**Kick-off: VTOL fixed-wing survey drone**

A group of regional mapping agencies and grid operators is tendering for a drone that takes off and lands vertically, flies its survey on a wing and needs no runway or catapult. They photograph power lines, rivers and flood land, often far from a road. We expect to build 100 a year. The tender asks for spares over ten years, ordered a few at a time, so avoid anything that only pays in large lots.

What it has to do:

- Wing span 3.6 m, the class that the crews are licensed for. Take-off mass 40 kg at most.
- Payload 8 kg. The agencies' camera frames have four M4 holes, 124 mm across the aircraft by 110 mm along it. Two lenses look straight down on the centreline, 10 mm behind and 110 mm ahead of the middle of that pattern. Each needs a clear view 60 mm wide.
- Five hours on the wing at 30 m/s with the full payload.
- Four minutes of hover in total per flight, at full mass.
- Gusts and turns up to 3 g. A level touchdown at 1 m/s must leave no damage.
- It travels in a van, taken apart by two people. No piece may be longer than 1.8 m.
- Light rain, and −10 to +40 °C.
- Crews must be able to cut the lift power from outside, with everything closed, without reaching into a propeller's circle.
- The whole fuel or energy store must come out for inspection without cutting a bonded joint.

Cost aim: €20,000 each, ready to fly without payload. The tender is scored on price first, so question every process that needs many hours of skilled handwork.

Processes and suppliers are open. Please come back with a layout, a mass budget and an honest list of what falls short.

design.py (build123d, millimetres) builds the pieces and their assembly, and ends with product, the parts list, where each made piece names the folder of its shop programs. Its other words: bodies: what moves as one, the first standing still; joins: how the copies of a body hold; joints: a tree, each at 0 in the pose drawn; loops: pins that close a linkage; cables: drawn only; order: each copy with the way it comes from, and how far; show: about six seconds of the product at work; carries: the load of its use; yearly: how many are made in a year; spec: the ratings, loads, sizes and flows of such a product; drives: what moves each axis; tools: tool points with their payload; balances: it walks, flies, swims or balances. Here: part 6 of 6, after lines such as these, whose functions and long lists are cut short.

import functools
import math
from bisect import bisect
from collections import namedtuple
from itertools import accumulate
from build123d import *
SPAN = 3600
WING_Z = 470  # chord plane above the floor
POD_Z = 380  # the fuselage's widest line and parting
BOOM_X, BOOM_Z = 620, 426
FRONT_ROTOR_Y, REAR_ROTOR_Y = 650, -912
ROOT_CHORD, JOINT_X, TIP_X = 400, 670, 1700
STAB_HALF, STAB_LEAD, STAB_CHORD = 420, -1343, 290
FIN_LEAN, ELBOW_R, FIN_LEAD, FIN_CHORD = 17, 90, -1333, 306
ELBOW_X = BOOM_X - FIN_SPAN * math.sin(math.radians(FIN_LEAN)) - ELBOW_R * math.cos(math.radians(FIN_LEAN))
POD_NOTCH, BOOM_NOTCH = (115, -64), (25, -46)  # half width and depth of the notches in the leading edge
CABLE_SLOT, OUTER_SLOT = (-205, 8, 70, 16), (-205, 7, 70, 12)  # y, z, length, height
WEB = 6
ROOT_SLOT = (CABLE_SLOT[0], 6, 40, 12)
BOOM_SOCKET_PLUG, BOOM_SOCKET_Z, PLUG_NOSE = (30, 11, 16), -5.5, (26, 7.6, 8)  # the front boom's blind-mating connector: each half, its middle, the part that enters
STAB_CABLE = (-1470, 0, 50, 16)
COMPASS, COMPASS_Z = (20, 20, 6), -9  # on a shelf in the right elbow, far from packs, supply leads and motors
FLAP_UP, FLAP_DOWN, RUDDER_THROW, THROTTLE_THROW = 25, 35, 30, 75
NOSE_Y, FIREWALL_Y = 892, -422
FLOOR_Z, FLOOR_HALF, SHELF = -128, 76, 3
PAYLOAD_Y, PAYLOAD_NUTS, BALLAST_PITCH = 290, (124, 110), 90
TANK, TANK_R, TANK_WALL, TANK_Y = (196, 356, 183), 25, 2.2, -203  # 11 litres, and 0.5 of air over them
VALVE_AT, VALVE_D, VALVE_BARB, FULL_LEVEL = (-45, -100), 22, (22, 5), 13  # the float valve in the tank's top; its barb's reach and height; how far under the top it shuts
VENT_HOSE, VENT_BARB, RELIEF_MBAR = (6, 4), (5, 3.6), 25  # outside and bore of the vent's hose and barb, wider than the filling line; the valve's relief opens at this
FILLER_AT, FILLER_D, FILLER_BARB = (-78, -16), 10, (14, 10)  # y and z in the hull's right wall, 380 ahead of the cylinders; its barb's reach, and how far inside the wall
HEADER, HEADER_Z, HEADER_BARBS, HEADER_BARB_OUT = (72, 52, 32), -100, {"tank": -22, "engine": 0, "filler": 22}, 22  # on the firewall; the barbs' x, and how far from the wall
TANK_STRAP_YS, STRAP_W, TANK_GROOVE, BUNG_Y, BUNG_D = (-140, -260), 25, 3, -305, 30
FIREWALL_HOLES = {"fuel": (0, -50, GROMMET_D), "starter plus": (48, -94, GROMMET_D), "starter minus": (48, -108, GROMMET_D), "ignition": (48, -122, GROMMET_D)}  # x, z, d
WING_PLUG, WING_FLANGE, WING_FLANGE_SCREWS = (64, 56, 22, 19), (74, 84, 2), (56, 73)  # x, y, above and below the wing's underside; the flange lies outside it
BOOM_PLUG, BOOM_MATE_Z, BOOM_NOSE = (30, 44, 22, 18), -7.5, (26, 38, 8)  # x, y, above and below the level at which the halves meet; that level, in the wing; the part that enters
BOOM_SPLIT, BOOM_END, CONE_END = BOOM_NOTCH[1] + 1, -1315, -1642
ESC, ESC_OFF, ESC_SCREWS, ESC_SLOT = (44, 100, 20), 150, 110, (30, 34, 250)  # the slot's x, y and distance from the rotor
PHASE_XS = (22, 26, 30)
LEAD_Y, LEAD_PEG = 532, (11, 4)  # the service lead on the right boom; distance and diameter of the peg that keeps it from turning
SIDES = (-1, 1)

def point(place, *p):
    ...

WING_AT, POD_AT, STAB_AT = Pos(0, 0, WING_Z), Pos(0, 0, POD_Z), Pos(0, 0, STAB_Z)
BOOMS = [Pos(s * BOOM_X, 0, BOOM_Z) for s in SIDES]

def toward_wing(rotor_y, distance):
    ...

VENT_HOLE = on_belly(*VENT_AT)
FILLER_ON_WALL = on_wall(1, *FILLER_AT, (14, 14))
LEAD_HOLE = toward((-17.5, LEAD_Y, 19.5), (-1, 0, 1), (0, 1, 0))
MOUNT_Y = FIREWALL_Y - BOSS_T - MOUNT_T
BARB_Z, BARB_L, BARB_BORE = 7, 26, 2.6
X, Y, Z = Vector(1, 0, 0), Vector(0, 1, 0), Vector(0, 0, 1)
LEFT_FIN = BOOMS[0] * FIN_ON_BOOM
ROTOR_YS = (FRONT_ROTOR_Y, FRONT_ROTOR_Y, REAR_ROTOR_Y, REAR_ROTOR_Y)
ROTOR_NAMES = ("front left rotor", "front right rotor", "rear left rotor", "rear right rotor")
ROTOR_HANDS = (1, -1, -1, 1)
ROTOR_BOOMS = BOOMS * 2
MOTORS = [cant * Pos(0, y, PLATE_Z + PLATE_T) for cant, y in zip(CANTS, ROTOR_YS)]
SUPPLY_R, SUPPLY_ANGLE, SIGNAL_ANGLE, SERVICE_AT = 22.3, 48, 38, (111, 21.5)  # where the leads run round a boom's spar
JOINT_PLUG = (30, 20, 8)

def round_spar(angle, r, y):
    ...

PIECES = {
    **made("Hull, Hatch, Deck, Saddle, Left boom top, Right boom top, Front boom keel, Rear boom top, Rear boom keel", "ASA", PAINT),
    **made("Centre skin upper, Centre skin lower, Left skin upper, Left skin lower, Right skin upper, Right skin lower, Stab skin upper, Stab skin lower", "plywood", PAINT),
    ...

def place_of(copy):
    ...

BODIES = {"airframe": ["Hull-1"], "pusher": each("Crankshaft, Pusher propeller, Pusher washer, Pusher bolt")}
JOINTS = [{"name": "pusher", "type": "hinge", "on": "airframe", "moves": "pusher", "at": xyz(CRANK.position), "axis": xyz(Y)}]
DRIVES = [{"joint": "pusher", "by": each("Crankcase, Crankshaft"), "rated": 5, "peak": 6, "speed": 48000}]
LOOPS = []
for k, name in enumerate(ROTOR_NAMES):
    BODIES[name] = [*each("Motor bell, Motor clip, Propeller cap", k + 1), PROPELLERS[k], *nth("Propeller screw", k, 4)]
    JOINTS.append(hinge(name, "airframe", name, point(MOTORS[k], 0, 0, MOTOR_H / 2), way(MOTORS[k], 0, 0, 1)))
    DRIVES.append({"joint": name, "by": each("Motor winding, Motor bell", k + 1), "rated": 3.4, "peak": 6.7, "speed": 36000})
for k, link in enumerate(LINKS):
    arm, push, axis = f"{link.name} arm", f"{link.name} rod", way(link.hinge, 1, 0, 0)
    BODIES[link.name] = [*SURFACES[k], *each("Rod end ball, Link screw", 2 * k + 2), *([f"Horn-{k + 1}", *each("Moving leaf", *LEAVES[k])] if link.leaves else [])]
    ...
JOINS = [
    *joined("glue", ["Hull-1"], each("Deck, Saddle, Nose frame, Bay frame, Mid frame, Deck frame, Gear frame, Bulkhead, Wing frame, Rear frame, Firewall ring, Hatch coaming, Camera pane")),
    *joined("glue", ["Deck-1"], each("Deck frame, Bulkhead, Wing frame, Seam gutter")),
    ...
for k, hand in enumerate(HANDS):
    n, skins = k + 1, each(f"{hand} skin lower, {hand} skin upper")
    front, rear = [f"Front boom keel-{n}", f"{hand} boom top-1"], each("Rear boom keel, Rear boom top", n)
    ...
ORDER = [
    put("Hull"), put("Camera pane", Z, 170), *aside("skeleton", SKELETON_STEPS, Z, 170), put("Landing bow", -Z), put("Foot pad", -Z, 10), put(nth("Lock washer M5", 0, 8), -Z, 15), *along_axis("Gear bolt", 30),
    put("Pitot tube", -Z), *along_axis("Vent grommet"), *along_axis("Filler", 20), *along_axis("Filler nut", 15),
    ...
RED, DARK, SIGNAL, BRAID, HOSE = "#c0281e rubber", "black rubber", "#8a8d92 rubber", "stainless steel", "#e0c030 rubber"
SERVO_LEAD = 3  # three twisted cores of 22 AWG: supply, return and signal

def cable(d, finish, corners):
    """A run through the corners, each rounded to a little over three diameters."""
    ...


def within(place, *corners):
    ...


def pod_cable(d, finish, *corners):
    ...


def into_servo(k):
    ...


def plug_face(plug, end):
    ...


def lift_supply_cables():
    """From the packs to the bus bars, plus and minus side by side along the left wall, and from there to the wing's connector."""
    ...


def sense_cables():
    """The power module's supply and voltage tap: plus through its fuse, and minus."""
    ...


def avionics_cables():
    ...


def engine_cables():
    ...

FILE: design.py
def hoses():
    top, fuel, header_y = FLOOR_Z + TANK[2], FIREWALL_HOLES["fuel"], FIREWALL_Y + WEB + HEADER_BARB_OUT
    into_header = lambda barb, z: [(HEADER_BARBS[barb], header_y, z), (HEADER_BARBS[barb], header_y, HEADER_Z + HEADER[1] / 2 + 6)]
    filler, valve = point(FILLER_ON_WALL, FILLER_BARB[0], 0, FILLER_BARB[1]), (VALVE_AT[1], top + VALVE_BARB[1])
    return [
        pod_cable(5, HOSE, (0, BUNG_Y - BARB_L, top + BARB_Z), (0, header_y, top + BARB_Z), *into_header("tank", -30)),
        pod_cable(5, HOSE, filler, filler + Z * 22, (96, filler.Y - 8, top + 4), (52, -150, top + 4), (52, -280, top + 4), (HEADER_BARBS["filler"], -336, top + BARB_Z), *into_header("filler", top + BARB_Z)),
        pod_cable(5, HOSE, (fuel[0], MOUNT_Y - 8, fuel[1]), *into_header("engine", fuel[1])),
        pod_cable(VENT_HOSE[0], HOSE, (VALVE_AT[0] - VALVE_BARB[0], *valve), (-103, *valve), (-103, valve[0], -100), *within(VENT_HOLE, (0, 0, -12), (0, 0, 20)))]  # its end stands clear of the hull

def wing_cables(k):
    s, y = SIDES[k], CABLE_SLOT[0]
    straight = lambda d, finish, x0, x1, v, z: cable(d, finish, within(WING_AT, (s * x0, v, z), (s * x1, v, z)))
    return [*(straight(d, finish, WING_PLUG[0] / 2, BOOM_X - BOOM_PLUG[0] / 2, y + off, ROOT_SLOT[1]) for d, finish, off in ((6, RED, -12), (6, DARK, 0), (5, SIGNAL, 12))),
            straight(SERVO_LEAD, SIGNAL, BOOM_X + BOOM_PLUG[0] / 2, JOINT_X + 3 - JOINT_PLUG[0] / 2, y, 2),
            cable(SERVO_LEAD, SIGNAL, [*within(WING_AT, (s * (JOINT_X + 3 + JOINT_PLUG[0] / 2), y, 2), (s * 900, y, 4), (s * 1000, y - 24, 4)), *into_servo(k)])]


BOOM_PLUG_Y, BOOM_PLUG_Z = BOOM_SPLIT + BOOM_SOCKET_PLUG[2], WING_Z - BOOM_Z + BOOM_SOCKET_Z


def lift_cables(k):
    """Supply and throttle signal from the boom's connector to a controller, and the three phases from there to the motor."""
    boom, rotor = ROTOR_BOOMS[k], ROTOR_YS[k]
    end, at = math.copysign(1, rotor), lambda distance: toward_wing(rotor, distance)
    start, cables = plug_face(BOOM_PLUG, end), []
    for d, finish, x, channel, lag, s in ((4.5, RED, 8, SUPPLY_ANGLE, 0, 1), (4.5, DARK, 8, SUPPLY_ANGLE, 0, -1), (2, SIGNAL, 12.5, SIGNAL_ANGLE, 11, 1)):
        if rotor > 0:  # in the wing, under its spar, to the receptacle; then on from the plug
            way_forward = ((start, 3), (-161, 3), (-141, -10), (-112, -10.3), (-94, BOOM_SOCKET_Z - 1), (BOOM_NOTCH[1] - BOOM_SOCKET_PLUG[2], BOOM_SOCKET_Z - 1))
            cables.append(cable(d, finish, within(WING_AT, *[(boom.position.X + s * x, y, z) for y, z in way_forward])))
            first = [(x, BOOM_PLUG_Y, BOOM_PLUG_Z), (x, 10, BOOM_PLUG_Z), round_spar(channel, SUPPLY_R, 140)]
        else:
            first = [(x, start, 23 - lag / 4), (x, start - 14, 23 - lag / 4), round_spar(channel, SUPPLY_R, start - 50)]
        turns = [round_spar(channel, SUPPLY_R, at(430)), *(round_spar(a - lag, r, at(v)) for a, r, v in ((15, 19.4, 392), (-20, 19.4, 354), (-48, 20, 314), (-70, 20, 270)))]
        corners = [*first, *turns, (turns[-1][0], at(222), -37), (turns[-1][0], at(ESC_OFF + ESC[1] / 2), -37)]
        cables.append(cable(d, finish, within(boom, *[(s * u, v, w) for u, v, w in corners])))
    return cables + [cable(3.5, DARK, [*within(boom, (x - 16, at(ESC_OFF - ESC[1] / 2), -38), (x - 16, at(80), -38), (x, at(30), -42), (x, rotor, -42)), point(MOTORS[k], x, 0, 0)])
                     for x in PHASE_XS]


def tail_lead(k, first, by_pod, last):
    """From the boom's connector, past the rear motor, to the fin; first and last are its channels in the formers."""
    start, side = plug_face(BOOM_PLUG, -1), 135 + (by_pod - 180)
    spots = [(first, 21.5, -300), (first, 21.5, -600), ((first + side) / 2, 20, -645), (side, 22, -690), (side, 22, REAR_ROTOR_Y + 86), (by_pod, 20.5, REAR_ROTOR_Y + 40),
             (by_pod, 20.5, REAR_ROTOR_Y - 40), (side, 22, REAR_ROTOR_Y - 88), (side, 22, -1040), ((last + side) / 2, 20, -1140), (last, 21.5, -1240), (last, 21.5, -1335)]
    return within(BOOMS[k], (math.copysign(2.5, 90 - first), start, 27), (math.copysign(2.5, 90 - first), start - 25, 25), *(round_spar(*spot) for spot in spots))


def tail_cables():
    to_rudder = within(LEFT_FIN, (26, -1390, -11.5), (30, -1430, -11.5))
    plug_x, y = 3 - STAB_HALF, STAB_CABLE[0]
    bend = [(-ELBOW_X - ELBOW_R * math.sin(a), y, ELBOW_R * (math.cos(a) - 1) - 2) for a in map(math.radians, (70, 45, 20))]
    up_fin = within(LEFT_FIN, (24, -1385, 11.5), (30, -1430, 11.5), (70, -1445, 10), (180, -1445, 5)) + within(STAB_AT, *bend)
    on_right = lambda points: [Vector(-p.X, p.Y, p.Z) for p in points]
    return [cable(SERVO_LEAD, SIGNAL, tail_lead(0, 68, 175, 68) + to_rudder + into_servo(3)),
            cable(SERVO_LEAD, SIGNAL, tail_lead(1, 112, 185, 112) + on_right(to_rudder) + into_servo(4)),
            cable(SERVO_LEAD, SIGNAL, tail_lead(0, 112, 185, 112) + up_fin + within(STAB_AT, (plug_x - JOINT_PLUG[0] / 2, y, -4))),
            cable(3, SIGNAL, tail_lead(1, 68, 175, 68) + on_right(up_fin) + within(place_of("Compass-1"), (COMPASS[0] / 2, 0, COMPASS[2] / 2))),
            cable(SERVO_LEAD, SIGNAL, within(STAB_AT, (plug_x + JOINT_PLUG[0] / 2, y, -4), (-200, y, -3)) + into_servo(2)),
            cable(2, SIGNAL, within(BOOMS[1], point(LEAD_HOLE, 0, 0, -3), round_spar(132, 19, LEAD_Y - 16), round_spar(*SERVICE_AT, 470), round_spar(*SERVICE_AT, 150), (-2, 10, BOOM_PLUG_Z),
                                    (-2, BOOM_PLUG_Y, BOOM_PLUG_Z)))]


def spun(turns, pusher=0):
    return {**{name: 360 * turns * hand for name, hand in zip(ROTOR_NAMES, ROTOR_HANDS)}, "pusher": -360 * pusher}


def stick(roll, pitch, yaw, throttle):
    return {"left aileron": roll, "right aileron": -roll - FLAP_DOWN, "elevator": -pitch - FLAP_DOWN, "left rudder": yaw, "right rudder": -yaw, "throttle": throttle}


product = {
    "name": "VTOL fixed-wing survey drone, 3.6 m",
    "yearly": 100,
    "pieces": PIECES,
    "bodies": BODIES,
    "joins": JOINS,
    "joints": JOINTS,
    "loops": LOOPS,
    "drives": DRIVES,
    # The centre of mass belongs 110 to 140 behind the leading edge, with the tank full or dry. By payload:
    #   1.8 to 2.4 kg (less is made up to 1.8 kg on the payload's nuts): all packs in the nose, as drawn;
    #   2.4 to 3.2 kg: the two small packs, in their cradle, on the trim shelf;
    #   3.2 to 6.8 kg: the lift packs on the trim shelf, and in their place, on the battery tray's nuts, 0.6 kg of ballast for each kg that the payload lacks of 6.2;
    #   6.8 to 8 kg: all packs on the trim shelf, and from 7.7 kg the payload 15 further aft on the kit's two strips. At 40 kg, with the harness counted, 8 kg of payload leave room for 4.4 litres of petrol.
    "tools": [{"on": "Floor-1", "at": [0, PAYLOAD_Y, POD_Z + FLOOR_Z], "payload_kg": 8}],
    "balances": True,
    # Lift rail, 44.4 V, 140 A in hover, 440 A for seconds: two 6-cell packs in series (700 A for 10 s), then the isolator with its slow 250 A fuse. Its key, worked from outside, stops all four motors.
    #   The two poles run side by side (25 mm2) along the left wall to their covered bus bars, plus through the power module's Hall sensor; from each bar 10 mm2 a side go through the wing connector (200 A a contact, 300 A for 10 s) to a boom connector.
    #   From there a 6 mm2 pair feeds each 180 A speed controller (35 A in hover, 110 A peak), and the motor's own three leads carry 55 A in hover, 120 A peak.
    #   The tail's plugs mate blind as it is bolted up under the wing, and each front boom's as its spar slides home; they fit one way only.
    # Servo rail, 7.2 V, 2.6 A in cruise (over five hours), 19 A with every servo stalled: 2-cell pack, avionics switch, servo board with a fuse for each branch. The autopilot reads its voltage.
    #   The switch, worked from outside, stops servos, ignition and starter.
    #   Ailerons, elevator and rudders (2.5 A stall, 4 A fuse each) and the four controllers' signals: board, wing loom, boom connectors, 2 and 3 mm leads, joint plugs. Throttle: its own lead and fuse.
    #   The service lead branches off the right front controller's signal in the boom connector.
    #   Ignition, 1 A, 2 A fuse: a transistor on the board, which conducts only while the autopilot commands it. Two screened leads reach the plugs; one reads the crank's Hall sensor.
    #   Payload, 3 A fuse: supply, trigger and event mark at the socket in the bay.
    # 5 V, 1.5 A, from two sources: the board's regulator (2 A fuse), and the power module on the lift rail, which also reports that rail's current and voltage.
    #   The module's 0.75 mm2 leads are screwed to both bus bars, plus through a 2 A fuse.
    #   Either feeds the autopilot, and through it the radio, satellite receiver and airspeed sensor, each on a lead of its own.
    #   The compass lies in the right elbow, on the autopilot's CAN bus and 5 V: wing loom, right boom connector, a 3 mm lead up the fin.
    # Starter, 11.1 V, 40 A: 3-cell pack, 40 A fuse, starter controller (released by the board, which holds its command low until the autopilot drives it), a 6 mm2 pair, starter motor.
    # Fuel: the tank's clunk feeds the header tank, and that the carburettor. The dry-break filler in the right wall enters the header tank.
    #   A float valve shuts the vent at 11 litres and when the aircraft rolls over. Its relief keeps the filling pump's pressure off the tank: petrol at the vent says that it is full.
    #   The vent leaves through the left of the belly, 350 ahead of the cylinders. While the kit's pump fills the tank, a clear hose leads from there back to the can.
    "cables": [*lift_supply_cables(), *sense_cables(), *avionics_cables(), *engine_cables(), *hoses(), *(c for k in range(2) for c in wing_cables(k)), *(c for k in range(4) for c in lift_cables(k)), *tail_cables()],
    "order": ORDER,
    "show": [
        {"move": {**spun(3), **stick(0, 0, 0, -30)}, "seconds": 1.5},  # take-off on the rotors
        {"move": {**spun(6, 3), **stick(0, 10, 0, 35)}, "seconds": 1.5, "steady": True},  # transition
        {"move": {**spun(7, 6), **stick(25, 25, 28, 20)}, "seconds": 1.2, "steady": True},  # on the wing, turning one way and the other
        {"move": {**spun(7, 9), **stick(-25, -15, -28, 20)}, "seconds": 1.2, "steady": True},
        {"move": {**spun(9, 10), **stick(0, 0, 0, -35)}, "seconds": 1}],  # landing
    "carries": [{"on": ["Floor-1"], "newtons": 160}],  # 8 kg of payload and 11 litres of petrol
    "spec": {"size": [SPAN, None, None], "grams": 23900, "volts": 44.4,  # ready to fly, without fuel and payload: the budget, from 40 kg at take-off less 11 litres and 8 kg; pieces and cables add up to an estimated 28.7 kg
             "flows": [{"of": "petrol", "bar": 0.1, "in": [0, BUNG_Y, POD_Z + FLOOR_Z + 7], "out": [0, BUNG_Y - BARB_L + 2, POD_Z + FLOOR_Z + TANK[2] + BARB_Z], "bore": 2}]},
}
